**Hand-over after the visit to the park-flyer brand**

The customer sells very small electric model aircraft and spares online. They need a micro linear servo with a long throw: it pushes a control surface in a straight line. They expect to take 50,000 a year, at no more than 6 dollars each ex works.

**What it must do**
- Stroke 9.1 mm, rated thrust 0.78 N both ways, running speed 65 mm/s at 4.2 V.
- Run from one lithium cell, 3.2 to 4.2 V, and never draw more than 1.8 W.
- Follow the usual pulse, 1 to 2 ms every 20 ms, and settle within 0.2 mm from either side.
- Hold the surface against the rated thrust when the pulses stop.
- Survive a jammed surface. Burnt-out servos are their main return.

**What it must fit**
- A tray with four posts, 2 mm tall, on 14.1 by 13.4 mm, for 1 mm screws.
- At most 26 mm long, 19 mm wide and 9.5 mm above the tray's floor, lead excluded.
- At most 2.1 g with lead and plug.
- A 0.4 mm wire pushrod, running toward the aircraft's tail.
- A three-way receiver socket of 1.0 mm pitch, 25 mm away.

**Where it lives**
- Inside a dry fuselage, in damp air, up to 60 °C in a parked car.
- It is posted in a small bag. It must survive a 1 m parcel drop and a tug on the lead while it is unpacked.
- Their returns desk wants to clean out grit with a screwdriver and no soldering.

**Our side**
We make small parts for radio-control models. Our moulds take two side slides at most. Assembly is bench work with hand presses, so nothing may depend on an operator setting play by feel.

The designer's answer:

Positions along the servo run from the gear end to the tail. Heights are above the board's top face unless stated.

## What the control surface asks for

1. **Loads.** The rated case is 0.78 N at the pushrod. The strength case is a jammed surface with the motor stalled, about 4.6 N either way (decision 5).

2. **Mass rules out a case.** A 24 × 17 × 8.5 mm box with 0.5 mm nylon walls weighs about 0.8 g, over a third of the allowance. The circuit board is therefore the chassis, and one moulded frame on it carries everything that moves. The price is an open mechanism.

## Getting 9.1 mm out of a 26 mm length

3. **A screw, not an arm.** An arm swinging ±60° needs a radius of 4.55/sin 60° = 5.3 mm, so 0.78 N becomes 4.1 mN·m. From a motor good for 0.04 mN·m that is over 100:1, or four small gear stages, and the surface could drive it back. A screw needs one stage and can lock itself.

4. **Motor beside the screw.** In line, an 11 mm motor and a 17.4 mm guide make 28.4 mm, which is too long. Side by side, the 4.0 mm motor and the 4.2 mm wide guide need at least 4.1 mm between axes. I take 4.2 mm. At module 0.2 that gives 42 teeth in all, split 9 and 33, or 3.67:1.

## Thrust and speed from a 4 mm motor

5. **Motor.** It is a bought coreless motor, 4 × 11 mm, 0.65 g, 10 Ω and 70,000 rpm at 4.2 V. A 6 mm can of the same length would weigh about 1.5 g.
   - Speed: 65 mm/s on a 0.25 mm lead is 15,600 rpm at the screw and 57,200 rpm at the motor.
   - Thread friction, at a coefficient of 0.12: 0.78 N × 0.42 mm × tan(5.4° + 7.9°) = 0.077 mN·m.
   - Tilt: the pushrod pulls 2.25 mm above the screw. That loads each end of the 3.9 mm nut with 0.45 N and adds 0.045 mN·m.
   - Sum: 0.122/3.67 = 0.033 mN·m at the motor, or about 0.038 with gear losses, against 0.04 rated.
   - Stall: 0.42 A gives about 0.24 mN·m, so 0.78 × 0.24/0.038 = 4.9 N. Less the motor's own friction, I size for 4.6 N. Old grease may bring it down to about 3.3 N.

6. **Ball bearings.** A plain thrust face of 0.63 mm mean radius adds 0.78 × 0.12 × 0.63 = 0.06 mN·m. With gear losses the motor would then need about 0.056 mN·m, over its rating, and even on fresh grease would turn at only 70,000 × (1 − 0.056/0.24) = 53,700 rpm, or 61 mm/s. Two 1 × 3 × 1 mm bearings carry the screw.

7. **All thrust goes through the front bearing.** Its inner ring is clamped between a flange on the screw and a pressed lock ring. Its outer ring lies between a shoulder in the frame and a heat-staked rim. At 4.6 N the rim's root sees 4.6/(π × 3.0 × 0.3) = 1.6 MPa in shear. Parts are pushed home against faces, so nobody sets end play. The tail bearing only guides: damp and 40 K of heat lengthen the frame by about 0.17 mm, and the collar stands 0.4 mm clear.

8. **Screw.** M1 × 0.25 in 304 stainless. The tail is 0.68 mm, because it must pass through the slider's thread. A brass collar brings it up to 0.99 mm in the tail bearing. The 5.4° lead angle is below the 7.9° friction angle, so the thread holds without current. At stall the off-axis pull loads the bearings with 4.6 × 2.25/16.4 = 0.63 N, which over 11.4 mm bends the 0.69 mm core to about 220 MPa. Cold-worked 304 wire, which yields above 500 MPa, takes that.

9. **Gears.** Both are nylon. The pinion's profile is shifted by +0.4 against undercut and the gear's by −0.4, which keeps the centres. At stall the teeth carry 0.24/0.9 = 0.27 N. The motor goes in from behind with its pinion on: 2.36 mm over the teeth passes the 2.7 mm round notch in the lip.

## Guiding the slider and knowing where it is

10. **Slider.** Acetal runs well on greased steel and hardly swells in damp. Its 0.8 mm fin runs in a 1.0 mm slot, which stops it turning. The slot is 14.2 mm long: 9.1 mm of stroke, 3.9 mm of slider and 0.6 mm spare at each end. The wire leaves toward the tail, since the gear blocks the front. It passes the tail housing by only about 0.1 mm, so it must run level or rise.

11. **Position sensor.** The price decides this one. A carbon strip and a silver strip are printed straight on the board, with no bought potentiometer. A bronze wiper under the slider bridges them, so position is read at the output. The live length is 11.2 mm, and the fingers stay on it even at the hard stops.

12. **Control.** One microcontroller and a four-transistor bridge sit under the board, within 1.6 mm. The dead band is 8 µs, or 0.07 mm. The motor is cut after 0.25 s stalled.

## Making 50,000 a year

- **Frame:** moulded PA6, which glues and heat-stakes well. The two slides form the bearing seats. The motor's hoops are formed from below through windows, so they need no third slide. The guide's and cradle's long outer walls have 1° of draft.
- **Slider:** moulded acetal, with the screw's hole on one slide, then tapped.
- **Gears:** moulded PA6, with teeth and bore in the same mould half so that they run true.
- **Leadscrew:** cold headed from 0.84 mm wire, thread and knurls rolled. This wastes almost no metal and suits the price.
- **Lock ring and collar:** turned from bar, each in one holding.
- **Wiper:** stamped from 0.05 mm phosphor bronze in a progressive die.
- **Board:** 0.8 mm FR4, a stock thickness. The inks are printed before the electronic parts go on.
- **Bought:** motor, bearings, four 0.8 × 2.5 mm screws, plug and contacts.

## Wires

Three 0.6 mm wires, about 35 mm long, are soldered behind the motor under a silicone blob that takes the tug. The motor's two leads have slack loops.

## Assembly and service

1. Print and cure the strips, then fit the electronic parts.
2. Stake the wiper to the slider.
3. Put the front bearing on the screw and press on the lock ring, with an anvil behind the flange.
4. Press the tail bearing into the frame and put the slider in from below.
5. Turn the greased screw through the slider, press the front bearing home and stake the rim.
6. Bond the collar, then press on the gear with an anvil on the screw's tip.
7. Press the pinion on the motor's shaft and push the motor in to the lip. Put adhesive in the hoops' notches.
8. Set the frame on the board by its two pegs and drive four screws from below.
9. Solder the leads, fit the plug, add the silicone and calibrate both ends of the stroke.

For cleaning, the servo comes off its posts, four screws from below free the frame, and the motor leads' slack lets it swing aside. The screw then lies bare from below, and the cleaning instructions call for wiping it and putting on a thin film of fresh grease, PTFE in synthetic oil. By calculation that restores 67 mm/s at rated thrust, against about 62 mm/s on old grease. Bearings and screw are not replaceable.

## Check against the brief

| Target | Verdict |
|---|---|
| Stroke 9.1 mm | Met, with 0.6 mm spare at each end |
| Thrust 0.78 N | Not shown for steady running: 0.038 of 0.04 mN·m on fresh grease leaves 5%, on assumed friction and gear losses; old grease takes 0.038 × 4.6/3.3 = 0.053 mN·m, which the motor's heat allows for (0.04/0.053)² = 57% of the time, and it runs only while the surface moves; the winding's heat over a flight, at 60 °C, is to be measured |
| 65 mm/s at 4.2 V | Not shown: on fresh grease 70,000 × (1 − 0.038/0.24) = 58,900 rpm, or 67 mm/s, only 3% over with a nominal motor, so to be measured; missed on old grease at rated thrust, about 62 mm/s; a full loaded stroke, with starting and slowing, is estimated at 0.19 s, to be tested |
| 1.8 W | 4.2²/10 = 1.76 W plus 0.02 W for the controller; a motor under 4.2²/1.78 = 9.9 Ω goes over, as does reversing at speed, so the controller must limit the current; to be tested, as the motor's resistance varies |
| 3.2 to 4.2 V, pulse | To be tested; slower on a low cell |
| Settling within 0.2 mm | To be tested; 0.07 mm dead band and about 0.09 mm lost motion, in which an unloaded slider may hunt; if it does, the dead band must be widened past that |
| Holds without pulses | Met by calculation, 5.4° of lead against 7.9° of friction; to be tested under vibration |
| Jammed surface | Cut-off at 0.25 s; each try heats the winding with 1.76 × 0.25 = 0.44 J, so the wait between tries is to be worked out; to be tested |
| 26 × 19 × 9.5 mm | Met: 23.4 × 17 × 8.6 mm on the posts |
| 2.1 g | 1.9 g budgeted; to be weighed |
| Tray, pushrod, socket | Met if the pushrod runs level or rises, which the customer has yet to confirm: 1.2 mm holes on 14.1 × 13.4 mm, 0.5 mm link holes, three-way plug on a 35 mm lead |
| Damp and 60 °C | Frame growth met, 0.17 of 0.4 mm; the rest to be tested |
| Drop and lead tug | To be tested |
| Cleaning with a screwdriver | To be tested; the open build also lets grit in |
| Two slides, no setting by feel | Met: two for the frame, one for the slider; bearings and lock ring stop on faces |
| 6 dollars | Not costed, which needs quotes for the bought parts and bench times; served by the missing case, printed sensor, headed screw and moulded gears |

## Open points

- Speed on old grease stays missed between cleanings: until its screw is greased again, an old servo runs about 3 mm/s short at rated thrust. It needs a grease that, when old, keeps the motor to 0.24 × (1 − 57,200/70,000) = 0.044 mN·m. Whether the returns desk will grease screws is to be asked.

design.py (build123d, millimetres) builds the pieces and their assembly, and ends with product, the parts list, where each made piece names the folder of its shop programs. Its other words: bodies: what moves as one, the first standing still; joins: how the copies of a body hold; joints: a tree, each at 0 in the pose drawn; flexible: thin and springy; couples: gears, screws, belts and cables; cables: drawn only; order: each copy with the way it comes from, and how far; show: about six seconds of the product at work; stands: false if it is held, hung or bolted down; mounted: what a wall, door or bench holds; set: formed after fitting; part_of: the larger machine; in_place: wound, tied or threaded where it sits; carries: the load of its use; yearly: how many are made in a year; spec: the ratings, loads, sizes and flows of such a product; drives: what moves each axis; tools: tool points with their payload; tolerances: datums, sizes and fits that matter, by piece.

FILE: design.py
"""Linear long-throw micro servo, 1.9 g: a motor, one spur stage and a leadscrew on a circuit board."""
import math

from build123d import *


# x runs across the board toward the motor, y along the screw from the board's gear end; heights are above the board.

# Board
BOARD_W, BOARD_L, BOARD_T = 16.9, 16.2, 0.8
CHIP_ROOM = 1.6  # the supply capacitor, the tallest part under the board
BOARD_TOP = CHIP_ROOM + BOARD_T
EAR_L = 2.8
RECESS_MOTOR_SIDE = 0.55
RECESS_GUIDE_SIDE = 1.5
RECESS_R = 0.5
MOUNT_D, MOUNT_EDGE = 1.2, 1.4
MOUNT_HOLES = [(side * (BOARD_W / 2 - MOUNT_EDGE), y) for side in (-1, 1) for y in (MOUNT_EDGE, BOARD_L - MOUNT_EDGE)]
MOTOR_PADS = {"red": (6.75, 5.0), "blue": (6.4, 10.4)}
LEAD_PADS = {"orange": (2.2, 14.4), "red": (3.5, 14.4), "brown": (4.8, 14.4)}
WIRE_HOLE_D = 0.4
EDGE_VIAS, VIA_HOLE_D = [(7.05, 7.4), (5.9, 3.5)], 0.3  # the two that lie open beside the cradle
JOINT_D, JOINT_H = 1.4, 0.65  # solder on the motor's pads
LEAD_JOINT_D, LEAD_JOINT_H = 0.9, 0.5  # solder on the lead's pads

# Gears: 3.67 to 1; on a lead of 0.25, 57,000 rpm at the motor are 65 mm/s at the slider
MODULE, PRESSURE_ANGLE = 0.2, 20
PINION_TEETH, GEAR_TEETH = 9, 33
SHIFT = 0.4  # the pinion's profile shift; the gear has as much the other way
BACKLASH, DEDENDUM = 0.08, 1.5  # the teeth run free on centres 0.1 short; all the backlash comes off the gear
CENTRES = MODULE * (PINION_TEETH + GEAR_TEETH) / 2
SCREW_X, AXIS_H = -2.0, 2.4
MOTOR_X, AXIS_Z = SCREW_X + CENTRES, BOARD_TOP + AXIS_H
GEAR_FACE_Y, GEAR_T = -2.45, 1.0
GEAR_HUB_D, GEAR_FLOOR = 2.4, 0.4  # the floor closes the bore
GATE_WELL_D, GATE_WELL_DEPTH = 0.7, 0.05  # in the middle of the gear's face
PINION_Y, PINION_L = -2.55, 1.7
GEAR_PRESS, PINION_PRESS = 0.02, 0.01  # interference on the shafts, before their knurls
BORE_BAND = [-0.03, 0.03]  # both gears' bores stay under the knurls' crests

# Frame
DRAFT, LEAD_IN = 1, 0.1
STROKE, OVERRUN = 9.1, 0.6  # the walls lie further out than the 0.5 that the slider coasts when braked from full speed
# The thread is greased (PTFE in synthetic oil, friction 0.12): it still locks itself, the rated thrust takes 0.038 mN m
# of the motor's 0.04, and the motor frees a slider that has hit a wall
THRUST, PEAK_THRUST, STALL_THRUST = 0.78, 3.3, 4.6  # rated; stalled on old grease (friction 0.17), and on fresh
SLIDER_L = 3.9
SLOT_L, SLOT_W = STROKE + 2 * OVERRUN + SLIDER_L, 1.0
END_WALL = 1.6
FRAME_Y0 = -0.35
SLOT_Y0 = FRAME_Y0 + END_WALL
SLOT_Y1 = SLOT_Y0 + SLOT_L
FRAME_Y1 = SLOT_Y1 + END_WALL
SLOT_MID = (SLOT_Y0 + SLOT_Y1) / 2
GUIDE_W, GUIDE_H, GUIDE_R = 4.2, 3.9, 0.8
CHANNEL_W, CHANNEL_H, CHANNEL_R = 2.8, 3.4, 0.3  # open toward the board
HOUSING_R, HOUSING_BLEND = 2.0, 0.5
SHOULDER_D = 2.3  # clears the bearings' inner rings
RIM_D, RIM_BORE, RIM_H = 3.7, 2.5, 0.3  # heat-staked over the front bearing's outer ring
PLINTH_X, PLINTH_H, PLINTH_R = 0.35, 1.2, 0.2
CRADLE_X, CRADLE_Y1, CRADLE_H = 4.85, 10.8, 1.7
SEAT_H = 2.1
LIP_NOTCH_D = 2.7
CORNER_R, ROOT_R = 0.3, 0.15
HOOPS = [(2.7, 4.0), (6.3, 7.8)]
WINDOWS, WINDOW_DRAFT = [(2.5, 4.5), (5.3, 8.0)], 3  # under the hoops; their ends lean, as the mould's halves shut on them
CROWN_H, CROWN_R, CROWN_SHOULDER = 5.35, 1.2, 40  # the arch leaves its circle at the shoulder angle
NOTCH_W, NOTCH_H, NOTCH_R = 1.3, 4.75, 0.3
BOSS_D, PILOT_D = 1.7, 0.65
BOSSES = [(4.95, 1.8), (4.95, 8.25), (-4.55, 1.4), (-4.55, 14.8)]
PEG_D, PEG_L, PEG_HOLE_D = 0.6, 0.6, 0.7
PEGS = [(0.4, 1.2), (-0.1, 15.0)]  # locate the frame over the strips

# Bearings 681 (ISO 15). The front one takes the thrust both ways: its outer ring lies between the frame's shoulder and rim,
# its inner ring between the screw's flange and the lock ring. The tail one only guides, so the frame is free to swell
BEARING_BORE, BEARING_D, BEARING_W = 1.0, 3.0, 1.0
INNER_RING_D, OUTER_RING_BORE, BALL_D = 1.6, 2.4, 0.6
BEARING_PRESS, RUNNING_GAP = 0.06, 0.03
BEARING_YS = (FRAME_Y0, FRAME_Y1 - BEARING_W)
JOURNAL_D = BEARING_BORE - 0.01

# Lock ring: pressed on a knurl, up to the inner ring, with up to 100 N while an anvil backs the screw's flange
RING_D, RING_L, RING_BORE = INNER_RING_D, 0.65, 0.8
RING_Y = FRAME_Y0 - RING_L
GEAR_L = RING_Y - GEAR_FACE_Y

# Collar: slipped on up to the thread's end and bonded; it carries no thrust. Its spigot slides in the tail bearing,
# since the screw's tail must be thin enough to pass through the nut
COLLAR_D, COLLAR_L, COLLAR_CONE, COLLAR_BORE = 1.5, 1.0, 0.25, 0.7
SPIGOT_L, BOND_GAP = 1.65, 0.02
TAIL_FLOAT = 0.4  # damp and 40 K of heat lengthen the frame by 0.17
COLLAR_Y = FRAME_Y1 + TAIL_FLOAT

# Leadscrew M1 x 0.25 (ISO 261), right-handed; lengths from its gear end. Its thread passes through neither bearing
THREAD_D, LEAD = 1.0, 0.25
BLANK_D = 0.84  # the wire on which the thread is rolled
GEAR_SEAT_D, RING_SEAT_D = 0.7, BLANK_D
GEAR_KNURL_D, RING_KNURL_D = 0.76, 0.88  # over the crests; the ring clears the first, and its widest drilled bore grips the second
JOURNAL_L = BEARING_W - 0.05  # short, so that the ring clamps the bearing
FLANGE_D, FLANGE_T = 1.5, 0.3
TAIL_D = COLLAR_BORE - BOND_GAP  # plain and ground
BODY_L = 22.0  # from the gear's face to the screw's tip
SCREW_Y0 = GEAR_FACE_Y + GEAR_FLOOR + 0.05
SCREW_L = GEAR_FACE_Y + BODY_L - SCREW_Y0
RING_Z, FLANGE_Z, TAIL_Z = (y - SCREW_Y0 for y in (RING_Y, FRAME_Y0 + BEARING_W, COLLAR_Y - SPIGOT_L))
JOURNAL_Z = FLANGE_Z - JOURNAL_L
THREAD_Z0, THREAD_Z1 = FLANGE_Z + FLANGE_T + 1.5 * LEAD, TAIL_Z - LEAD  # its last turn is a cone, which leads into the nut

# Slider; heights from the screw's axis
SLIDER_Y = 7.2
NUT_W, NUT_BOTTOM, NUT_TOP, NUT_MOUTH_D = 2.4, -1.5, 0.8, 1.25
FIN_W, FIN_TOP, FIN_R = 0.8, 3.0, 0.7
LINK_D, LINK_PITCH, LINK_H = 0.5, 1.1, 2.25  # three holes for a wire pushrod
# a flat stud across the nut, and a fence behind the wiper's heel, keep the wiper square within 1 degree
STUD_Y, STUD_W, STUD_T, STUD_PLAY = 1.15, 1.2, 0.4, 0.05
STUD_HEAD_LAP, STUD_HEAD_H = 0.2, 0.2
FENCE_T, FENCE_H = 0.3, 0.25

# Position sensor: a carbon strip on the motor's side of the screw, and a silver collector on the other
INK_T = 0.03
TRACK_Y0, TRACK_Y1 = 1.3, 12.5  # the live length, between the copper pads
INK_LAP, STRIP_W, STRIP_GAP = 0.5, 1.1, 0.5  # each ink may be printed 0.2 out of register
STRIP_Y0, STRIP_Y1 = TRACK_Y0 - INK_LAP, TRACK_Y1 + INK_LAP
STRIP_X = (STRIP_W + STRIP_GAP) / 2  # from the screw's axis
WIPER_T, WIPER_W, WIPER_BEND_R = 0.05, 2.1, 0.2
WIPER_HEEL_Y, WIPER_KNEE_Y = SLIDER_L / 2 - FENCE_T, 0.7
WIPER_SLOPE, WIPER_TIP_RISE, WIPER_TIP_L = 20.5, 30, 0.25
# The frame stands on copper and mask, higher than the strips, and the nut lifts and rolls in its play: the fingers follow it
WIPER_PRELOAD = 7  # degrees that the leg is bent further than it sits: 0.27 at the fingers
FINGER_W, FINGER_GAP, FINGER_ROOT_Y = 0.35, 0.1, 0.5  # two fingers ride on each strip
FINGER_GAP_X = WIPER_W / 2 - FINGER_W - FINGER_GAP / 2
FORK_GAP = WIPER_W - 4 * FINGER_W - 2 * FINGER_GAP
WIPER_SLITS = [(-FINGER_GAP_X, FINGER_GAP), (0, FORK_GAP), (FINGER_GAP_X, FINGER_GAP)]  # x and width
WIPER_DROP = AXIS_H - INK_T + NUT_BOTTOM - WIPER_T
WIPER_LEG_L = (WIPER_DROP - (2 * WIPER_BEND_R + WIPER_T) * (1 - math.cos(math.radians(WIPER_SLOPE)))) / math.sin(math.radians(WIPER_SLOPE))
CONTACT_Y = WIPER_KNEE_Y - WIPER_LEG_L * math.cos(math.radians(WIPER_SLOPE)) - (2 * WIPER_BEND_R + WIPER_T) * math.sin(math.radians(WIPER_SLOPE))

# Motor
MOTOR_D, MOTOR_L, MOTOR_Y = 4.0, 10.9, 0.3
BORE_R = MOTOR_D / 2 + 0.02
DOT_L, BEAD_R, BEAD_H = 1.2, 0.62, 0.32  # adhesive in each hoop's notch
NOSE_D, NOSE_L, NOSE_R = 2.2, 0.55, 0.12
BUSH_D, BUSH_L = 1.8, 0.45  # its rim is as wide as the nose, with a seam between them
SEAM_W = 0.08
CRIMP_R, CRIMP_DEPTH, CRIMP_ANGLE = 0.25, 0.1, 76  # two dents in the can's rim hold the cap
SHAFT_D, SHAFT_OUT = 0.6, 4.15
KNURL_H, KNURL_RIBS = 0.025, 12  # under the pinion
CAP_RIM = 0.25
CAP_DEPTH, CAP_FLOOR_Z = 2.0, 10.2
CAN_WALL = 0.2
CAN_BORE = MOTOR_D - 2 * CAN_WALL
TUBE_D, TUBE_L = 1.2, 7.6
MAGNET_D, MAGNET_L = 2.7, 6.6
WINDING_D, WINDING_BORE, WINDING_L, WINDING_END = 3.4, 2.9, 7.5, 8.3
COMMUTATOR_D, COMMUTATOR_L, BRUSH_T, BRUSH_W = 0.9, 1.3, 0.06, 0.4
LEAD_EXITS = {"blue": (-0.8, 1.3), "red": (1.3, -0.4)}  # x and height from the motor's axis
MOTOR_WIRE_D = 0.55
MOTOR_LEAD_WAYS = {
    "blue": [(1.3, 12.1, 6.1), (1.3, 13.1, 6.0), (1.8, 13.9, 5.9), (2.8, 14.4, 5.6), (4.2, 14.3, 5.3), (5.4, 13.8, 4.8), (5.8, 12.8, 4.3), (5.7, 11.7, 4.0), (5.5, 10.8, 3.7), (5.6, 10.3, 3.2)],
    "red": [(3.7, 12.0, 4.5), (4.4, 12.4, 4.8), (5.7, 12.2, 5.0), (6.9, 11.6, 4.8), (7.8, 10.8, 4.3), (8.2, 9.9, 3.7), (8.1, 8.8, 3.4), (7.5, 7.7, 3.4), (6.7, 6.4, 3.4), (6.2, 5.4, 3.4)],
}

# Frame screws, thread-forming
FRAME_SCREW_D, FRAME_SCREW_L, FRAME_SCREW_PITCH = 0.8, 2.5, 0.2
FRAME_SCREW_HEAD_D, FRAME_SCREW_HEAD_H = 1.5, 0.4
CROSS_L, CROSS_W, CROSS_DEPTH = 0.9, 0.2, 0.3
SCREW_HOLE_D = 1.0

# Plug: JST SH, three ways at 1.0 pitch; origin on the mating face at the middle pin
PLUG_PITCH, PLUG_L, PLUG_NOSE_W, PLUG_W, PLUG_EARS_W = 1.0, 5.0, 3.3, 4.0, 6.0
PLUG_TOP, PLUG_BOTTOM, PLUG_REAR_BOTTOM = 1.25, -0.75, -1.55
PLUG_EAR_L, PLUG_EAR_TOP, PLUG_EAR_BOTTOM = 1.1, 0.9, -1.15
PLUG_RIB_Y, PLUG_RIB_H, PLUG_R = 0.5, 0.7, 0.2
LANCE_Y0, LANCE_Y1, LANCE_W, LANCE_WINDOW = 0.85, 3.6, 0.75, 0.6
CAVITY_W, CAVITY_BOTTOM, CAVITY_TOP, CAVITY_Y = 0.8, -0.4, 0.85, 0.4
PIN_HOLE = 0.35
CONTACT_L, CONTACT_SHEET, BARB_H = 3.9, 0.08, 0.25
WIRE_D, WIRE_H = 0.6, 0.3
PLUG_AT = Location((25.5, 1.75, 2.65), (-15, 22, 26))
SERVO_LEAD_WAYS = {
    "orange": [(2.5, 15.8, 2.8), (3.5, 16.9, 2.3), (5.3, 17.2, 2.1), (7.7, 17.0, 2.1), (10.8, 16.4, 2.4), (13.2, 16.1, 2.7), (15.4, 16.4, 3.0), (17.3, 17.0, 2.8), (19.0, 17.0, 2.2),
               (21.6, 16.5, 2.5), (23.9, 16.6, 3.1), (25.3, 15.8, 2.7), (25.8, 13.7, 2.2), (24.7, 11.8, 2.0), (23.5, 9.6, 2.0), (22.6, 7.7, 2.4)],
    "red": [(3.6, 15.8, 3.0), (4.2, 16.8, 3.0), (6.0, 17.7, 2.6), (8.1, 17.6, 2.4), (10.8, 17.1, 2.4), (13.3, 16.9, 2.3), (16.1, 16.5, 2.3), (18.4, 16.4, 2.6),
            (20.2, 16.8, 2.9), (21.8, 17.5, 2.5), (23.6, 17.0, 1.9), (24.6, 15.0, 2.1), (24.2, 12.8, 2.8), (24.0, 10.7, 2.9), (23.5, 8.2, 2.4)],
    "brown": [(4.9, 15.6, 3.0), (5.3, 16.5, 3.1), (7.4, 18.0, 3.2), (8.8, 18.2, 2.9), (10.5, 18.0, 2.6), (12.6, 17.9, 2.3), (14.6, 17.7, 2.0), (16.7, 17.7, 1.8),
              (19.2, 17.7, 1.8), (21.7, 17.1, 1.9), (24.3, 15.8, 2.6), (25.6, 14.0, 3.0), (25.6, 12.1, 2.8), (25.2, 10.4, 2.4), (24.3, 8.5, 2.0)],
}

# Strain relief: its outline on the board, and how it narrows with height
RELIEF_OUTLINE = [(5.1, 11.5), (6.6, 11.6), (7.3, 12.5), (7.2, 13.6), (6.3, 14.1), (6.1, 15.0), (6.4, 15.8), (5.4, 16.15), (3.7, 16.15), (2.3, 15.9), (1.9, 15.2), (2.4, 14.5), (2.7, 13.4), (2.8, 12.1), (3.6, 11.6)]
RELIEF_MIDDLE = (4.4, 14.2)
RELIEF_LEVELS = [(0, 1), (0.45, 0.93), (0.85, 0.75), (1.15, 0.42), (1.25, 0.1)]

FROM_BASE = (Align.CENTER, Align.CENTER, Align.MIN)
FROM_TOP = (Align.CENTER, Align.CENTER, Align.MAX)
UPRIGHT = (Align.CENTER, Align.MIN)
LEAN = math.tan(math.radians(DRAFT))


def across(y):
    """The sketch plane (x, height) at y; a negative extrusion runs toward the tail."""
    return Plane.XZ.offset(-y)


def polar(radius, angle):
    return radius * math.cos(angle), radius * math.sin(angle)


def gear_outline(teeth, shift, thinning):
    """Involute spur teeth, the first one on +x."""
    alpha = math.radians(PRESSURE_ANGLE)
    pitch_r = MODULE * teeth / 2
    base_r, tip_r, root_r = pitch_r * math.cos(alpha), pitch_r + MODULE * (1 + shift), pitch_r - MODULE * (DEDENDUM - shift)
    thickness = MODULE * (math.pi / 2 + 2 * shift * math.tan(alpha)) - thinning

    def half_angle(r):
        pressure = math.acos(min(1, base_r / r))
        return thickness / (2 * pitch_r) + math.tan(alpha) - alpha - math.tan(pressure) + pressure

    foot_r = max(base_r, root_r)
    flank = [foot_r + (tip_r - foot_r) * f for f in (0, 0.15, 0.4, 0.7, 1)]
    step = 2 * math.pi / teeth
    with BuildSketch() as outline:
        with BuildLine():
            for a in (k * step for k in range(teeth)):
                Spline([polar(r, a - half_angle(r)) for r in flank])
                ThreePointArc(polar(tip_r, a - half_angle(tip_r)), polar(tip_r, a), polar(tip_r, a + half_angle(tip_r)))
                Spline([polar(r, a + half_angle(r)) for r in reversed(flank)])
                ThreePointArc(polar(foot_r, a + half_angle(foot_r)), polar(root_r, a + step / 2), polar(foot_r, a + step - half_angle(foot_r)))
        make_face()
    return outline.sketch


def board_outline():
    with BuildSketch() as outline:
        Rectangle(BOARD_W, BOARD_L, align=UPRIGHT)
        for side, depth in ((1, RECESS_MOTOR_SIDE), (-1, RECESS_GUIDE_SIDE)):
            with Locations((side * BOARD_W / 2, BOARD_L / 2)):
                RectangleRounded(2 * depth, BOARD_L - 2 * EAR_L, RECESS_R, mode=Mode.SUBTRACT)
    return outline.sketch


def make_board():
    with BuildPart() as board:
        extrude(board_outline(), BOARD_T)
        wire_holes = [*MOTOR_PADS.values(), *LEAD_PADS.values()]
        for places, d in ((MOUNT_HOLES, MOUNT_D), (BOSSES, SCREW_HOLE_D), (PEGS, PEG_HOLE_D), (wire_holes, WIRE_HOLE_D), (EDGE_VIAS, VIA_HOLE_D)):
            with Locations(*places):
                Hole(d / 2)
    return board.part


def make_carbon_strip():
    with BuildPart() as strip:
        Box(STRIP_W, STRIP_Y1 - STRIP_Y0, INK_T, align=(Align.CENTER, Align.MIN, Align.MIN))
    return strip.part


def make_collector_strip():
    with BuildPart() as strip:
        Box(STRIP_W, STRIP_Y1 - STRIP_Y0, INK_T, align=(Align.CENTER, Align.MIN, Align.MIN))
    return strip.part


def hoop_bore():
    """The motor's bore, with the notch for adhesive above it."""
    with BuildSketch() as bore:
        with Locations((MOTOR_X, AXIS_H)):
            Circle(BORE_R)
            RectangleRounded(NOTCH_W, NOTCH_H - AXIS_H, NOTCH_R, align=UPRIGHT)
    return bore.sketch


def guide_channel():
    """The room in which the slider's nut runs."""
    with BuildPart() as channel:
        with BuildSketch():
            with Locations((SCREW_X, SLOT_MID)):
                Rectangle(CHANNEL_W, SLOT_L + 2 * CHANNEL_H * LEAN)
        extrude(amount=CHANNEL_H, taper=DRAFT)
        fillet(channel.edges().filter_by(Axis.Y).group_by(Axis.Z)[-1], CHANNEL_R)
    return channel.part


def hoop_wedge(y0, y1, draft=DRAFT):
    """All that lies between the two drafted sides of a hoop, or of its window."""
    with BuildPart() as wedge:
        with BuildSketch(Plane.YZ):
            with Locations(((y0 + y1) / 2, 0)):
                Trapezoid(y1 - y0, CROWN_H + 1, 90 - draft, align=UPRIGHT)
        extrude(amount=BOARD_W, both=True)
    return wedge.part


def hoop_arch(y0, y1):
    """A solid arch over the motor, from the cradle's wall to the guide."""
    outer_r = CRADLE_X - MOTOR_X - AXIS_H * LEAN
    slope = math.tan(math.radians(CROWN_SHOULDER))
    out, up = polar(outer_r, math.radians(CROWN_SHOULDER))
    side, shoulder = (MOTOR_X + outer_r, AXIS_H), (MOTOR_X + out, AXIS_H + up)
    crown = out - (CROWN_H - AXIS_H - up) * slope
    root_x = SCREW_X + CHANNEL_W / 2
    root_h = CROWN_H - (MOTOR_X - crown - root_x) * slope
    with BuildPart() as hoop:
        with BuildSketch(across(y0)) as arch:
            with BuildLine():
                Polyline(shoulder, (MOTOR_X + crown, CROWN_H), (MOTOR_X - crown, CROWN_H), (root_x, root_h), (root_x, 0), (CRADLE_X, 0), side)
                RadiusArc(side, shoulder, -outer_r)
            make_face()
            fillet(arch.vertices().group_by(Axis.Y)[-1], CROWN_R)
        extrude(amount=y0 - y1)
        add(hoop_wedge(y0, y1), mode=Mode.INTERSECT)
    return hoop.part


def hoop_window(y0, y1):
    """The opening under a hoop, up to the motor's axis."""
    with BuildPart() as window:
        with Locations((MOTOR_X, (y0 + y1) / 2, 0)):
            Box(2 * BORE_R, y1 - y0, AXIS_H, align=FROM_BASE)
        add(hoop_wedge(y0, y1, WINDOW_DRAFT), mode=Mode.INTERSECT)
    return window.part


def ledge(x, height):
    """The section of a wall that stands out from the guide to x."""
    return Polygon((SCREW_X, 0), (x, 0), (x - height * LEAN, height), (SCREW_X, height), align=None)


def boss_outline(stand_off):
    """A screw boss, its centre stand_off from the wall on its -x side, into which it is blended."""
    with BuildSketch() as boss:
        Circle(BOSS_D / 2)
        with Locations((-stand_off, 0)):
            Rectangle(BOSS_D / 2, BOSS_D + 4 * CORNER_R, align=(Align.MAX, Align.CENTER))
        fillet(boss.vertices().filter_by(lambda v: math.isclose(v.X, -stand_off) and abs(v.Y) < BOSS_D / 2), CORNER_R)
    return boss.sketch


def frame_body():
    """The frame without the rim round its front bearing."""
    with BuildPart() as frame:
        # cradle, with its taller seat at the front
        for height, y in ((CRADLE_H, CRADLE_Y1), (SEAT_H, sum(HOOPS[0]) / 2)):
            with BuildSketch(across(FRAME_Y0)):
                ledge(CRADLE_X, height)
            extrude(amount=FRAME_Y0 - y)
        corners = [e for e in frame.edges().filter_by_position(Axis.X, CRADLE_X - 0.1, CRADLE_X) if e.center().Y in (FRAME_Y0, CRADLE_Y1)]
        fillet(corners, CORNER_R)
        # guide
        with BuildSketch(across(FRAME_Y0)) as guide:
            with Locations((SCREW_X, 0)):
                Trapezoid(GUIDE_W, GUIDE_H, 90 - DRAFT, align=UPRIGHT)
            fillet(guide.vertices().group_by(Axis.Y)[-1], GUIDE_R)
        extrude(amount=FRAME_Y0 - FRAME_Y1)
        # a round housing at each end, which fades into the flat top
        for y, way in ((FRAME_Y0, 1), (FRAME_Y1, -1)):
            with BuildSketch(Plane.XY.offset(AXIS_H)):
                with Locations((SCREW_X, y)):
                    Polygon((0, 0), (HOUSING_R, 0), (HOUSING_R, way * (END_WALL - HOUSING_BLEND)), (GUIDE_H - AXIS_H - 0.1, way * END_WALL), (0, way * END_WALL), align=None)
            revolve(axis=Axis((SCREW_X, 0, AXIS_H), (0, 1, 0)))
        # plinth along the guide
        with BuildSketch(across(CRADLE_Y1)) as plinth:
            ledge(PLINTH_X, PLINTH_H)
            fillet(plinth.vertices().group_by(Axis.Y)[-1].sort_by(Axis.X)[-1], PLINTH_R)
        extrude(amount=CRADLE_Y1 - FRAME_Y1)
        fillet(frame.edges().filter_by(Axis.Y).filter_by(lambda e: math.isclose(e.center().Z, PLINTH_H)).sort_by(Axis.X)[0], ROOT_R)
        for y0, y1 in HOOPS:
            add(hoop_arch(y0, y1))
        for x, y in BOSSES:
            wall_x, turn = (CRADLE_X, 0) if x > 0 else (SCREW_X - GUIDE_W / 2, 180)
            extrude(Location((x, y), turn) * boss_outline(abs(x - wall_x)), CRADLE_H, taper=DRAFT)
        with Locations(*PEGS):
            Cylinder(PEG_D / 2, PEG_L, align=FROM_TOP)
        chamfer(frame.edges().group_by(Axis.Z)[0], LEAD_IN)
        # motor bore up to the lip, and the windows under the hoops
        extrude(across(MOTOR_Y) * hoop_bore(), MOTOR_Y - CRADLE_Y1, mode=Mode.SUBTRACT)
        with BuildSketch(across(FRAME_Y0)):
            with Locations((MOTOR_X, AXIS_H)):
                Circle(LIP_NOTCH_D / 2)
        extrude(amount=FRAME_Y0 - MOTOR_Y, mode=Mode.SUBTRACT)
        for y0, y1 in WINDOWS:
            add(hoop_window(y0, y1), mode=Mode.SUBTRACT)
        # channel, slot, bearing seats and pilot holes
        add(guide_channel(), mode=Mode.SUBTRACT)
        with Locations((SCREW_X, SLOT_MID, AXIS_H)):
            Box(SLOT_W, SLOT_L, GUIDE_H, align=FROM_BASE, mode=Mode.SUBTRACT)
        for y, way in ((FRAME_Y0, -1), (FRAME_Y1, 1)):
            with Locations(Plane((SCREW_X, y, AXIS_H), z_dir=(0, way, 0))):
                CounterBoreHole(SHOULDER_D / 2, (BEARING_D - BEARING_PRESS) / 2, BEARING_W, END_WALL)
        with Locations(Plane((SCREW_X, FRAME_Y1, AXIS_H), z_dir=(0, 1, 0))):
            Cone(BEARING_D / 2 - LEAD_IN, BEARING_D / 2 + LEAD_IN / 2, 1.5 * LEAD_IN, align=FROM_TOP, mode=Mode.SUBTRACT)
        with Locations(*BOSSES):
            Cylinder(PILOT_D / 2, SEAT_H, align=FROM_BASE, mode=Mode.SUBTRACT)
            Cone(PILOT_D / 2 + LEAD_IN, PILOT_D / 2, LEAD_IN, align=FROM_BASE, mode=Mode.SUBTRACT)
    return frame.part


def make_frame():
    with BuildPart() as frame:
        add(frame_body())
        with BuildSketch(across(FRAME_Y0)):
            with Locations((SCREW_X, AXIS_H)):
                Circle(RIM_D / 2)
                Circle(RIM_BORE / 2, mode=Mode.SUBTRACT)
        extrude(amount=RIM_H)
        fillet(frame.edges().group_by(Axis.Y)[0].sort_by(SortBy.LENGTH)[-1], ROOT_R)
    return frame.part


def make_spur_gear():
    with BuildPart() as gear:
        extrude(gear_outline(GEAR_TEETH, -SHIFT, BACKLASH), GEAR_T)
        Cylinder(GEAR_HUB_D / 2, GEAR_L, align=FROM_BASE)
        Cone(GATE_WELL_D / 2, GATE_WELL_D / 2 - GATE_WELL_DEPTH, GATE_WELL_DEPTH, align=FROM_BASE, mode=Mode.SUBTRACT)
        with Locations((0, 0, GEAR_L)):
            CounterSinkHole((GEAR_SEAT_D - GEAR_PRESS) / 2, GEAR_SEAT_D / 2 + LEAD_IN / 2, GEAR_L - GEAR_FLOOR, 90)
    return gear.part


def make_pinion():
    with BuildPart() as pinion:
        extrude(gear_outline(PINION_TEETH, SHIFT, 0), PINION_L)
        with Locations((0, 0, PINION_L)):
            CounterSinkHole((SHAFT_D - PINION_PRESS) / 2, SHAFT_D / 2 + LEAD_IN / 2, counter_sink_angle=60)
    return pinion.part


def make_leadscrew():
    # the seats of the gear and the lock ring have a rolled knurl; drawn smooth
    steps = [(GEAR_SEAT_D, 0), (RING_SEAT_D, RING_Z), (JOURNAL_D, JOURNAL_Z), (FLANGE_D, FLANGE_Z), (BLANK_D, FLANGE_Z + FLANGE_T), (THREAD_D, THREAD_Z0), (TAIL_D, THREAD_Z1)]
    with BuildPart() as screw:
        for (d, z0), z1 in zip(steps, [z for d, z in steps[1:]] + [SCREW_L]):
            with Locations((0, 0, z0)):
                Cylinder(d / 2, z1 - z0, align=FROM_BASE)
        with Locations((0, 0, THREAD_Z1)):
            Cone(THREAD_D / 2, TAIL_D / 2, TAIL_Z - THREAD_Z1, align=FROM_BASE)
        chamfer(screw.edges().group_by(Axis.Z)[0] + screw.edges().group_by(Axis.Z)[-1], LEAD_IN)
        for z in (RING_Z, JOURNAL_Z):
            chamfer(screw.edges().filter_by_position(Axis.Z, z - 0.01, z + 0.01).sort_by(SortBy.LENGTH)[-1], LEAD_IN / 3)
    return screw.part


def make_lock_ring():
    with BuildPart() as ring:
        Cylinder(RING_D / 2, RING_L, align=FROM_BASE)
        chamfer(ring.edges().filter_by(GeomType.CIRCLE), LEAD_IN / 2)
        with Locations((0, 0, RING_L)):
            CounterSinkHole(RING_BORE / 2, RING_BORE / 2 + LEAD_IN / 3, counter_sink_angle=90)
    return ring.part


def make_collar():
    with BuildPart() as collar:
        Cylinder(COLLAR_D / 2, COLLAR_L, align=FROM_BASE)
        Cylinder(JOURNAL_D / 2, SPIGOT_L, align=FROM_TOP)
        chamfer(collar.edges().group_by(Axis.Z)[0], LEAD_IN / 2)
        chamfer(collar.edges().group_by(Axis.Z)[-1], COLLAR_CONE)
        Hole(COLLAR_BORE / 2)
    return collar.part


def slider_body():
    """Nut and fin in one; the fin's three holes take the pushrod."""
    with BuildPart() as slider:
        with BuildSketch(across(-SLIDER_L / 2)) as nut:
            with Locations((0, NUT_BOTTOM)):
                Rectangle(NUT_W, NUT_TOP - NUT_BOTTOM, align=UPRIGHT)
            fillet(nut.vertices().group_by(Axis.Y)[-1], CORNER_R)
            fillet(nut.vertices().group_by(Axis.Y)[0], LEAD_IN)
        extrude(amount=-SLIDER_L)
        with BuildSketch(Plane.YZ) as fin:
            Rectangle(SLIDER_L, FIN_TOP, align=UPRIGHT)
            fillet(fin.vertices().group_by(Axis.Y)[-1], FIN_R)
            with Locations((0, LINK_H)):
                with GridLocations(LINK_PITCH, 0, 3, 1):
                    Circle(LINK_D / 2, mode=Mode.SUBTRACT)
        extrude(amount=FIN_W / 2, both=True)
        with Locations((0, WIPER_HEEL_Y + FENCE_T / 2, NUT_BOTTOM - FENCE_H)):
            Box(WIPER_W, FENCE_T, FENCE_H + CORNER_R, align=FROM_BASE)
        with Locations(across(-SLIDER_L / 2)):
            CounterSinkHole(THREAD_D / 2, NUT_MOUTH_D / 2, counter_sink_angle=90)
    return slider.part


def make_slider():
    with BuildPart() as slider:
        add(slider_body())
        with Locations((0, STUD_Y, NUT_BOTTOM)):
            Box(STUD_W, STUD_T, WIPER_T, align=FROM_TOP)
        with BuildSketch(Plane.XY.offset(NUT_BOTTOM - WIPER_T)):
            with Locations((0, STUD_Y)):
                RectangleRounded(STUD_W + 2 * STUD_HEAD_LAP, STUD_T + 2 * STUD_HEAD_LAP, STUD_HEAD_LAP)
        extrude(amount=-STUD_HEAD_H)
    return slider.part


def make_wiper():
    with BuildPart() as wiper:
        with BuildSketch(Plane.YZ):
            with BuildLine():
                mid_r, mid_h = WIPER_BEND_R + WIPER_T / 2, NUT_BOTTOM - WIPER_T / 2
                flat = Line((WIPER_HEEL_Y, mid_h), (WIPER_KNEE_Y, mid_h))
                knee = JernArc(flat @ 1, flat % 1, mid_r, WIPER_SLOPE)
                leg = PolarLine(knee @ 1, WIPER_LEG_L, direction=knee % 1)
                foot = JernArc(leg @ 1, leg % 1, mid_r, -WIPER_SLOPE - WIPER_TIP_RISE)
                PolarLine(foot @ 1, WIPER_TIP_L, direction=foot % 1)
            trace(line_width=WIPER_T)
        extrude(amount=WIPER_W / 2, both=True)
        with BuildSketch():
            for x, width in WIPER_SLITS:
                with Locations((x, FINGER_ROOT_Y - SLIDER_L / 2)):
                    SlotOverall(SLIDER_L, width, rotation=90)
            with Locations((0, STUD_Y)):
                RectangleRounded(STUD_W + STUD_PLAY, STUD_T + STUD_PLAY, STUD_PLAY)
        extrude(amount=-AXIS_H, mode=Mode.SUBTRACT)
    return wiper.part


def make_bearing_inner_ring():
    with BuildPart() as ring:
        Cylinder(INNER_RING_D / 2, BEARING_W, align=FROM_BASE)
        Hole(BEARING_BORE / 2)
        chamfer(ring.edges().filter_by(GeomType.CIRCLE).group_by(SortBy.RADIUS)[0], LEAD_IN)
    return ring.part


def make_bearing_outer_ring():
    # the balls and their cage are drawn as one band
    with BuildPart() as ring:
        Cylinder(BEARING_D / 2, BEARING_W, align=FROM_BASE)
        Hole(OUTER_RING_BORE / 2)
        with BuildSketch(Plane.XY.offset(BEARING_W / 2)):
            Circle(OUTER_RING_BORE / 2)
            Circle(INNER_RING_D / 2 + RUNNING_GAP, mode=Mode.SUBTRACT)
        extrude(amount=BALL_D / 2, both=True)
    return ring.part


def make_motor_can():
    """With the tube that carries the bushes and the magnet."""
    with BuildPart() as can:
        Cylinder(MOTOR_D / 2, MOTOR_L, align=FROM_BASE)
        fillet(can.edges().group_by(Axis.Z)[0], CAN_WALL)
        Cylinder(NOSE_D / 2, NOSE_L, align=FROM_TOP)
        fillet(can.edges().filter_by(GeomType.CIRCLE).filter_by(lambda e: math.isclose(e.radius, NOSE_D / 2)), NOSE_R)
        with Locations((0, 0, -NOSE_L)):
            Cylinder(BUSH_D / 2, BUSH_L, align=FROM_TOP)
        with Locations((0, 0, -NOSE_L - SEAM_W)):
            Cylinder(NOSE_D / 2, BUSH_L - SEAM_W, align=FROM_TOP)
        fillet(can.edges().group_by(Axis.Z)[0], NOSE_R)
        with Locations((0, 0, MOTOR_L - CRIMP_R / 2)):
            with PolarLocations(MOTOR_D / 2 + CRIMP_R - CRIMP_DEPTH, 2, CRIMP_ANGLE):
                Sphere(CRIMP_R, mode=Mode.SUBTRACT)
        with Locations((0, 0, MOTOR_L)):
            Hole(CAN_BORE / 2, MOTOR_L - 2 * CAN_WALL)
        Cylinder(TUBE_D / 2, TUBE_L, align=FROM_BASE)
        Hole(SHAFT_D / 2 + RUNNING_GAP)
    return can.part


def make_motor_magnet():
    with BuildPart() as magnet:
        with Locations((0, 0, TUBE_L)):
            Cylinder(MAGNET_D / 2, MAGNET_L, align=FROM_TOP)
        Hole(TUBE_D / 2)
    return magnet.part


def make_motor_rotor():
    """Shaft, cup-shaped winding and commutator."""
    with BuildPart() as rotor:
        with Locations((0, 0, WINDING_END)):
            Cylinder(WINDING_D / 2, WINDING_L, align=FROM_TOP)
            Cylinder(COMMUTATOR_D / 2, COMMUTATOR_L, align=FROM_BASE)
        Cylinder(WINDING_BORE / 2, TUBE_L + RUNNING_GAP, align=FROM_BASE, mode=Mode.SUBTRACT)
        with Locations((0, 0, -SHAFT_OUT)):
            Cylinder(SHAFT_D / 2, SHAFT_OUT + CAP_FLOOR_Z - RUNNING_GAP, align=FROM_BASE)
        chamfer(rotor.edges().group_by(Axis.Z)[0], LEAD_IN / 2)
        with BuildSketch(Plane.XY.offset(PINION_Y - MOTOR_Y + 2 * LEAD_IN)):
            with PolarLocations(SHAFT_D / 2 - KNURL_H, KNURL_RIBS):
                RegularPolygon(2 * KNURL_H, 4)
        extrude(amount=PINION_L - 4 * LEAD_IN)
    return rotor.part


def make_motor_end_cap():
    """With the two brushes, which lie on the commutator."""
    with BuildPart() as cap:
        with Locations((0, 0, MOTOR_L)):
            Cylinder(CAN_BORE / 2, CAP_DEPTH, align=FROM_TOP)
            Cylinder(MOTOR_D / 2, CAP_RIM, align=FROM_BASE)
        fillet(cap.edges().group_by(Axis.Z)[-1], CAP_RIM / 2)
        with Locations((0, 0, CAP_FLOOR_Z)):
            Cylinder(WINDING_BORE / 2, CAP_DEPTH, align=FROM_TOP, mode=Mode.SUBTRACT)
        with Locations((0, 0, MOTOR_L - CAP_DEPTH)):
            with PolarLocations(COMMUTATOR_D / 2 + BRUSH_T / 2, 2):
                with Locations((0, -BRUSH_W / 2)):
                    Box(BRUSH_T, WINDING_BORE / 2 + BRUSH_W / 2, BRUSH_W, align=(Align.CENTER, Align.MIN, Align.MIN))
    return cap.part


def make_adhesive_dot():
    """It fills the notch of a hoop, and runs out in front as a bead on the can."""
    with BuildPart() as dot:
        with BuildSketch(Plane.XZ):
            RectangleRounded(NOTCH_W, NOTCH_H - AXIS_H, NOTCH_R, align=UPRIGHT)
        extrude(amount=DOT_L / 2, both=True)
        with Locations((0, -DOT_L / 2, MOTOR_D / 2 + BEAD_H - BEAD_R)):
            Sphere(BEAD_R)
        Cylinder(MOTOR_D / 2, 3 * DOT_L, rotation=(90, 0, 0), mode=Mode.SUBTRACT)
    return dot.part


def make_frame_screw():
    with BuildPart() as screw:
        Cylinder(FRAME_SCREW_HEAD_D / 2, FRAME_SCREW_HEAD_H, align=FROM_BASE)
        fillet(screw.edges().group_by(Axis.Z)[-1], FRAME_SCREW_HEAD_H / 2)
        Cylinder(FRAME_SCREW_D / 2, FRAME_SCREW_L, align=FROM_TOP)
        chamfer(screw.edges().group_by(Axis.Z)[0], FRAME_SCREW_PITCH)
        with BuildSketch(Plane.XY.offset(FRAME_SCREW_HEAD_H)):
            for turn in (0, 90):
                Rectangle(CROSS_L, CROSS_W, rotation=turn)
        extrude(amount=-CROSS_DEPTH, mode=Mode.SUBTRACT)
    return screw.part


def solder_dome(d, height):
    with BuildPart() as dome:
        with BuildSketch(Plane.XZ):
            Ellipse(d / 2, height)
            Rectangle(d, height, align=Align.MIN, mode=Mode.INTERSECT)
        revolve(axis=Axis.Z)
    return dome.part


def make_motor_lead_joint():
    return solder_dome(JOINT_D, JOINT_H)


def make_servo_lead_joint():
    return solder_dome(LEAD_JOINT_D, LEAD_JOINT_H)


def make_strain_relief():
    mx, my = RELIEF_MIDDLE
    with BuildPart() as blob:
        for height, size in RELIEF_LEVELS:
            with BuildSketch(Plane.XY.offset(height)):
                with BuildLine():
                    Spline([(mx + (x - mx) * size, my + (y - my) * size) for x, y in RELIEF_OUTLINE], periodic=True)
                make_face()
        loft()
        with Locations(*LEAD_PADS.values()):
            add(make_servo_lead_joint(), mode=Mode.SUBTRACT)
    return blob.part


def make_plug_housing():
    with BuildPart() as plug:
        with BuildSketch(across(0)) as nose:
            with Locations((0, PLUG_BOTTOM)):
                Rectangle(PLUG_NOSE_W, PLUG_TOP - PLUG_BOTTOM, align=UPRIGHT)
            fillet(nose.vertices(), PLUG_R)
        extrude(amount=-PLUG_L)
        chamfer(plug.edges().group_by(Axis.Y)[0], LEAD_IN)
        # key ribs, the rear block and the two ears
        for y, width, bottom, top in (
            (PLUG_RIB_Y, PLUG_W, PLUG_TOP - PLUG_RIB_H, PLUG_TOP),
            (PLUG_L - PLUG_EAR_L, PLUG_W, PLUG_REAR_BOTTOM, PLUG_TOP),
            (PLUG_L - PLUG_EAR_L, PLUG_EARS_W, PLUG_EAR_BOTTOM, PLUG_EAR_TOP),
        ):
            with BuildSketch(across(y)):
                with Locations((0, bottom)):
                    RectangleRounded(width, top - bottom, PLUG_R, align=UPRIGHT)
            extrude(amount=y - PLUG_L)
        # a pin hole and a contact's cavity for each way
        with BuildSketch(across(0)):
            with GridLocations(PLUG_PITCH, 0, 3, 1):
                RectangleRounded(PIN_HOLE, PIN_HOLE, PIN_HOLE / 3)
        extrude(amount=-CAVITY_Y, mode=Mode.SUBTRACT)
        with BuildSketch(across(CAVITY_Y)):
            with Locations((0, CAVITY_BOTTOM)):
                with GridLocations(PLUG_PITCH, 0, 3, 1):
                    Rectangle(CAVITY_W, CAVITY_TOP - CAVITY_BOTTOM, align=UPRIGHT)
        extrude(amount=-PLUG_L, mode=Mode.SUBTRACT)
        # the lances, cut free in the roof
        with BuildSketch(Plane.XY.offset(CAVITY_TOP)):
            with Locations((0, LANCE_Y0)):
                RectangleRounded(4 * PLUG_PITCH - LANCE_W, LANCE_Y1 - LANCE_Y0, LEAD_IN, align=UPRIGHT)
            with Locations((0, LANCE_Y0 + LANCE_WINDOW)):
                with GridLocations(PLUG_PITCH, 0, 3, 1):
                    RectangleRounded(LANCE_W, PLUG_L, LANCE_W / 4, align=UPRIGHT, mode=Mode.SUBTRACT)
        extrude(amount=PLUG_TOP, mode=Mode.SUBTRACT)
    return plug.part


def make_plug_contact():
    """A box that takes the pin, and a barb for the lance."""
    with BuildPart() as contact:
        with BuildSketch(across(CAVITY_Y)):
            with Locations((0, CAVITY_BOTTOM)):
                Rectangle(CAVITY_W, CAVITY_TOP - CAVITY_BOTTOM, align=UPRIGHT)
                with Locations((0, CONTACT_SHEET)):
                    Rectangle(CAVITY_W - 2 * CONTACT_SHEET, CAVITY_TOP - CAVITY_BOTTOM - 2 * CONTACT_SHEET, align=UPRIGHT, mode=Mode.SUBTRACT)
        extrude(amount=-CONTACT_L)
        with Locations((0, LANCE_Y0 + LANCE_WINDOW / 2, CAVITY_TOP)):
            Box(LANCE_W - 2 * CONTACT_SHEET, LANCE_WINDOW - CONTACT_SHEET, BARB_H, align=FROM_BASE)
    return contact.part


def on_axis(x, y):
    """A round piece on the screw's or the motor's axis, its z toward the tail."""
    return Location((x, y, AXIS_Z), (-90, 0, 0))


def on_board(x, y):
    return Location((x, y, BOARD_TOP))

if __name__ == "__main__":
    inner_ring, outer_ring, dot, frame_screw = make_bearing_inner_ring(), make_bearing_outer_ring(), make_adhesive_dot(), make_frame_screw()
    motor_joint, lead_joint, contact = make_motor_lead_joint(), make_servo_lead_joint(), make_plug_contact()
    at_slider, at_motor = Location((SCREW_X, SLIDER_Y, AXIS_Z)), on_axis(MOTOR_X, MOTOR_Y)
    assembly = Compound(children=[
        Location((0, 0, CHIP_ROOM)) * make_board(),  # Board-1
        on_board(SCREW_X + STRIP_X, STRIP_Y0) * make_carbon_strip(),  # Carbon strip-1
        on_board(SCREW_X - STRIP_X, STRIP_Y0) * make_collector_strip(),  # Collector strip-1
        on_board(0, 0) * make_frame(),  # Frame-1
        *[Location((x, y, CHIP_ROOM), (180, 0, 0)) * frame_screw for x, y in BOSSES],  # Frame screw
        *[on_axis(SCREW_X, y) * outer_ring for y in BEARING_YS],  # Bearing outer ring
        *[on_axis(SCREW_X, y) * inner_ring for y in BEARING_YS],  # Bearing inner ring
        on_axis(SCREW_X, SCREW_Y0) * make_leadscrew(),  # Leadscrew-1
        on_axis(SCREW_X, RING_Y) * make_lock_ring(),  # Lock ring-1
        on_axis(SCREW_X, GEAR_FACE_Y) * make_spur_gear(),  # Spur gear-1
        on_axis(SCREW_X, COLLAR_Y) * make_collar(),  # Collar-1
        at_slider * make_slider(),  # Slider-1
        at_slider * make_wiper(),  # Wiper-1
        at_motor * make_motor_can(),  # Motor can-1
        at_motor * make_motor_magnet(),  # Motor magnet-1
        at_motor * make_motor_end_cap(),  # Motor end cap-1
        at_motor * make_motor_rotor(),  # Motor rotor-1
        on_axis(MOTOR_X, PINION_Y) * make_pinion(),  # Pinion-1
        *[Location((MOTOR_X, y0 + DOT_L / 2, AXIS_Z)) * dot for y0, y1 in HOOPS],  # Adhesive dot
        *[on_board(x, y) * motor_joint for x, y in MOTOR_PADS.values()],  # Motor lead joint
        *[on_board(x, y) * lead_joint for x, y in LEAD_PADS.values()],  # Servo lead joint
        on_board(0, 0) * make_strain_relief(),  # Strain relief-1
        PLUG_AT * make_plug_housing(),  # Plug housing-1
        *[PLUG_AT * Location((way * PLUG_PITCH, 0, 0)) * contact for way in (-1, 0, 1)],  # Plug contact
    ])


def wire(d, colour, points):
    """A cable on the fixed body through the points, heading at each from the one before to the one after."""
    points = [Vector(p) for p in points]
    headings = [(b - p).normalized() + (p - a).normalized() for a, p, b in zip(points, points[1:], points[2:])]
    headings = [points[1] - points[0], *headings, points[-1] - points[-2]]
    return {"d": d, "finish": f"{colour} plastic", "through": [["base", list(p), list(h.normalized())] for p, h in zip(points, headings)]}


def motor_lead(name, colour):
    out, up = LEAD_EXITS[name]
    cap = (MOTOR_X + out, MOTOR_Y + MOTOR_L + CAP_RIM, AXIS_Z + up)
    return wire(MOTOR_WIRE_D, colour, [cap, *MOTOR_LEAD_WAYS[name], (*MOTOR_PADS[name], BOARD_TOP + JOINT_H / 2)])


def servo_lead(name, colour, way):
    crimp = [(PLUG_AT * Location((way * PLUG_PITCH, y, WIRE_H))).position for y in (PLUG_L + 0.1, CAVITY_Y + CONTACT_L)]
    return wire(WIRE_D, colour, [(*LEAD_PADS[name], BOARD_TOP + WIRE_D / 2 + 0.05), *SERVO_LEAD_WAYS[name], *crimp])


MOTOR = "coreless motor 4 x 11, knurled shaft 0.6, 4.2 V 0.4 W, 10 ohm, 70000 rpm, anticlockwise with plus on red"
BEARING = "miniature ball bearing 681, 1 x 3 x 1"
SOLDER = "solder Sn99Cu1"
ALONG = [0, 1, 0]
LINK_AT = [SCREW_X, SLIDER_Y, AXIS_Z + LINK_H]
TRAVEL = [SLOT_MID - SLIDER_Y - STROKE / 2, SLOT_MID - SLIDER_Y + STROKE / 2]


def copies(name, count):
    return [f"{name}-{k + 1}" for k in range(count)]


product = {
    "name": "Linear long-throw micro servo, 1.9 g, ball bearing",
    "yearly": 50000,
    "pieces": {
        "Board": {"folder": "board", "material": "FR4", "finish": "#0f5a35 plastic"},
        "Frame": {"folder": "frame", "material": "PA6", "finish": "#d9dddc plastic", "set": True},
        "Slider": {"folder": "slider", "material": "acetal (POM)", "finish": "#e8e8ee plastic", "set": True,
                   "threads": [{"male": False, "d": THREAD_D, "pitch": LEAD, "from": [0, -SLIDER_L / 2, 0], "to": [0, SLIDER_L / 2, 0]}]},
        "Spur gear": {"folder": "spur_gear", "material": "PA6", "finish": "#e0e0e4 plastic"},
        "Pinion": {"folder": "pinion", "material": "PA6", "finish": "#e0e0e4 plastic"},
        "Leadscrew": {"folder": "leadscrew", "material": "stainless steel 304", "finish": "blackened steel",
                      "threads": [{"male": True, "d": THREAD_D, "pitch": LEAD, "from": [0, 0, THREAD_Z0], "to": [0, 0, THREAD_Z1]}]},
        "Lock ring": {"folder": "lock_ring", "material": "stainless steel 303", "finish": "steel"},
        "Collar": {"folder": "collar", "material": "brass C360", "finish": "brass"},
        "Wiper": {"folder": "wiper", "material": "phosphor bronze", "finish": "gold", "flexible": True},
        # the inks are bought as paste, and screen printed and cured with the bare board; their resin bonds them to laminate and pads
        "Carbon strip": {"bought": "carbon resistor ink, screen printed, potentiometer track 5 kohm", "material": "carbon ink", "finish": "black paint", "grams": 0.0005},
        "Collector strip": {"bought": "silver conductor ink, screen printed", "material": "silver ink", "finish": "silver", "grams": 0.0007},
        "Bearing outer ring": {"bought": BEARING, "material": "bearing steel 100Cr6", "finish": "steel", "grams": 0.024},
        "Bearing inner ring": {"bought": BEARING, "material": "bearing steel 100Cr6", "finish": "steel", "grams": 0.009},
        "Motor can": {"bought": MOTOR, "material": "steel, nickel plated", "finish": "nickel", "grams": 0.3},
        "Motor magnet": {"bought": MOTOR, "material": "NdFeB", "finish": "dark grey paint", "grams": 0.22},
        "Motor end cap": {"bought": MOTOR, "material": "PA6", "finish": "white plastic", "grams": 0.02},
        "Motor rotor": {"bought": MOTOR, "material": "stainless steel and copper", "finish": "steel", "grams": 0.11},
        "Frame screw": {"bought": "thread-forming screw 0.8 x 2.5, cross recess", "material": "steel", "finish": "steel", "grams": 0.012,
                        "threads": [{"male": True, "d": FRAME_SCREW_D, "pitch": -FRAME_SCREW_PITCH, "from": [0, 0, 0], "to": [0, 0, -FRAME_SCREW_L]}]},
        "Adhesive dot": {"bought": "polychloroprene contact adhesive, dispensed", "material": "rubber CR", "finish": "#a39a78 plastic", "grams": 0.001},
        "Motor lead joint": {"bought": SOLDER, "material": "tin", "finish": "tin", "grams": 0.005},
        "Servo lead joint": {"bought": SOLDER, "material": "tin", "finish": "tin", "grams": 0.002},
        "Strain relief": {"bought": "neutral-cure silicone adhesive, dispensed", "material": "silicone", "finish": "#e6e5df plastic", "grams": 0.02},
        "Plug housing": {"bought": "plug housing JST SHR-03V-S-B, 3 ways at 1.0 pitch", "material": "PA6", "finish": "white plastic", "grams": 0.035},
        "Plug contact": {"bought": "crimp contact JST SSH-003T-P0.2, 1 A", "material": "phosphor bronze, tinned", "finish": "tin", "grams": 0.01},
    },
    "bodies": {
        "base": ["Board-1", "Frame-1"],
        "slider": ["Slider-1", "Wiper-1"],
        "screw": ["Leadscrew-1", "Lock ring-1", "Spur gear-1", "Collar-1", *copies("Bearing inner ring", 2)],
        "rotor": ["Motor rotor-1", "Pinion-1"],
    },
    "joins": [
        ["Carbon strip-1", "Board-1", "glue"],
        ["Collector strip-1", "Board-1", "glue"],
        *[[ring, "Frame-1", "press"] for ring in copies("Bearing outer ring", 2)],
        ["Bearing outer ring-1", "Frame-1", "stake"],
        ["Lock ring-1", "Leadscrew-1", "press"],
        ["Spur gear-1", "Leadscrew-1", "press"],
        ["Collar-1", "Leadscrew-1", "glue"],  # a wicking retaining compound, put on at the tip
        ["Pinion-1", "Motor rotor-1", "press"],
        ["Wiper-1", "Slider-1", "stake"],
        *[[dot, other, "glue"] for dot in copies("Adhesive dot", 2) for other in ("Frame-1", "Motor can-1")],
        *[[joint, "Board-1", "solder"] for joint in copies("Motor lead joint", 2) + copies("Servo lead joint", 3)],
        ["Strain relief-1", "Board-1", "glue"],
        *[[contact, "Plug housing-1", "snap"] for contact in copies("Plug contact", 3)],
    ],
    "joints": [
        {"name": "stroke", "type": "slide", "on": "base", "moves": "slider", "at": [SCREW_X, SLIDER_Y, AXIS_Z], "axis": ALONG, "range": TRAVEL},
        {"name": "screw", "type": "hinge", "on": "base", "moves": "screw", "at": [SCREW_X, FRAME_Y0, AXIS_Z], "axis": ALONG},
        {"name": "rotor", "type": "hinge", "on": "base", "moves": "rotor", "at": [MOTOR_X, MOTOR_Y, AXIS_Z], "axis": ALONG},
    ],
    # the motor drives the screw and the screw the slider; the chain is listed from the slider back
    "couples": [
        {"follows": "screw", "drive": "stroke", "ratio": -360 / LEAD, "between": ["Leadscrew-1", "Slider-1"]},
        {"follows": "rotor", "drive": "screw", "ratio": -GEAR_TEETH / PINION_TEETH, "between": ["Pinion-1", "Spur gear-1"]},
    ],
    # at 4.2 V the stroke takes 0.13 s without load, and 0.19 s against the rated thrust
    "drives": [{"joint": "stroke", "by": ["Motor can-1", "Motor rotor-1"], "rated": THRUST, "peak": PEAK_THRUST, "speed": 65}],
    "tools": [{"on": "Slider-1", "at": LINK_AT, "payload_kg": 0.0794}],
    # Supply: one rail of 3.2 to 4.2 V from the receiver's cell, by the red and brown wires; 0.1 A at rated thrust and 0.42 A
    # stalled, on contacts and transistors of 1 A. R1 and C4 filter 5 mA of it for the controller U1 and the carbon
    # strip. The cell and its cut-off belong to the aircraft.
    # Command: a pulse of 1 to 2 ms every 20 ms, by the orange wire to U1. The dead band is 8 microseconds, or 0.07 mm.
    # Motor: bridge Q1 to Q4, by the red and blue leads.
    # Position: the wiper joins the carbon strip to the collector, which a track joins to U1; it is read as a share of the
    # strip's own supply, and each servo's two ends are calibrated. U1 slows the slider on the last 1.5 mm, and ends the
    # stroke 0.6 short of the guide's walls whatever the pulse; there are no limit switches.
    # There is no brake and no stop button: without pulses, with the wiper open or after 0.25 s stalled, the bridge shorts
    # the motor, and the thread holds the load.
    "cables": [
        servo_lead("orange", "#e2591c", -1),
        servo_lead("red", "#d01f1a", 0),
        servo_lead("brown", "#7a3430", 1),
        motor_lead("red", "#d0302a"),
        motor_lead("blue", "#24459c"),
    ],
    "order": [
        {"put": ["Board-1"]},
        # each ink is printed from above through its screen, cured and measured, before the board gets its parts
        {"put": ["Collector strip-1"], "from": [0, 0, 1], "travel": 1},
        {"put": ["Carbon strip-1"], "from": [0, 0, 1], "travel": 1},
        {"group": "wiper and slider", "steps": [
            {"put": ["Slider-1"]},
            {"put": ["Wiper-1"], "from": [0, 0, -1], "travel": 2},
        ]},
        {"group": "screw and bearing", "steps": [
            {"put": ["Leadscrew-1"]},
            {"put": ["Bearing outer ring-1", "Bearing inner ring-1"], "from": [0, -1, 0], "travel": 4},
            {"put": ["Lock ring-1"], "from": [0, -1, 0], "travel": 3},
        ]},
        {"group": "motor and pinion", "steps": [
            {"put": ["Motor can-1", "Motor magnet-1", "Motor end cap-1", "Motor rotor-1"]},
            {"put": ["Pinion-1"], "from": [0, -1, 0], "travel": 5},
        ]},
        {"group": "mechanics", "steps": [
            {"put": ["Frame-1"]},
            {"put": ["Bearing outer ring-2", "Bearing inner ring-2"], "from": [0, 1, 0], "travel": 3},
            {"put": ["@wiper and slider"], "from": [0, 0, -1], "travel": 8},
            {"put": ["@screw and bearing"], "from": [0, -1, 0], "travel": 22},
            {"put": ["Collar-1"], "from": [0, 1, 0], "travel": 5},
            {"put": ["Spur gear-1"], "from": [0, -1, 0], "travel": 3},  # 25 N, up to the lock ring, with an anvil on the screw's tip
            {"put": ["@motor and pinion"], "from": [0, 1, 0], "travel": 22},
            {"put": copies("Adhesive dot", 2), "in_place": "poured"},
        ]},
        {"put": ["@mechanics"], "from": [0, 0, 1], "travel": 8},
        {"put": copies("Frame screw", 4), "from": [0, 0, -1], "travel": 4},
        {"put": copies("Motor lead joint", 2) + copies("Servo lead joint", 3), "from": [0, 0, 1], "travel": 8},
        {"put": ["Plug housing-1"], "from": [0, 0, 1], "travel": 8},
        *[{"put": [contact], "from": list(Plane(PLUG_AT).y_dir), "travel": PLUG_L + 1} for contact in copies("Plug contact", 3)],
        {"put": ["Strain relief-1"], "in_place": "poured"},
    ],
    "show": [
        {"move": {"stroke": TRAVEL[1]}, "seconds": 1.5},
        {"move": {"stroke": TRAVEL[0]}, "seconds": 2},
        {"move": {"stroke": sum(TRAVEL) / 2}, "seconds": 1.5},
        {"move": {"stroke": 0}, "seconds": 1},
    ],
    "tolerances": {
        "Pinion": {"features": [{"at": [0, 0, PINION_L / 2], "size": BORE_BAND}]},
        "Spur gear": {"features": [{"at": [0, 0, (GEAR_FLOOR + GEAR_L) / 2], "size": BORE_BAND}]},
    },
    "carries": [{"on": ["Slider-1"], "newtons": THRUST, "way": ALONG}],
    "stands": False,
    "mounted": ["Board-1"],
    "part_of": "model aeroplane",
    "spec": {"size": [None, None, 8.2], "grams": 1.9, "volts": 4.2, "watts": 1.8,
             "loads": [{"on": "Slider-1", "newtons": STALL_THRUST, "way": [0, way, 0], "at": LINK_AT} for way in (-1, 1)]},
}
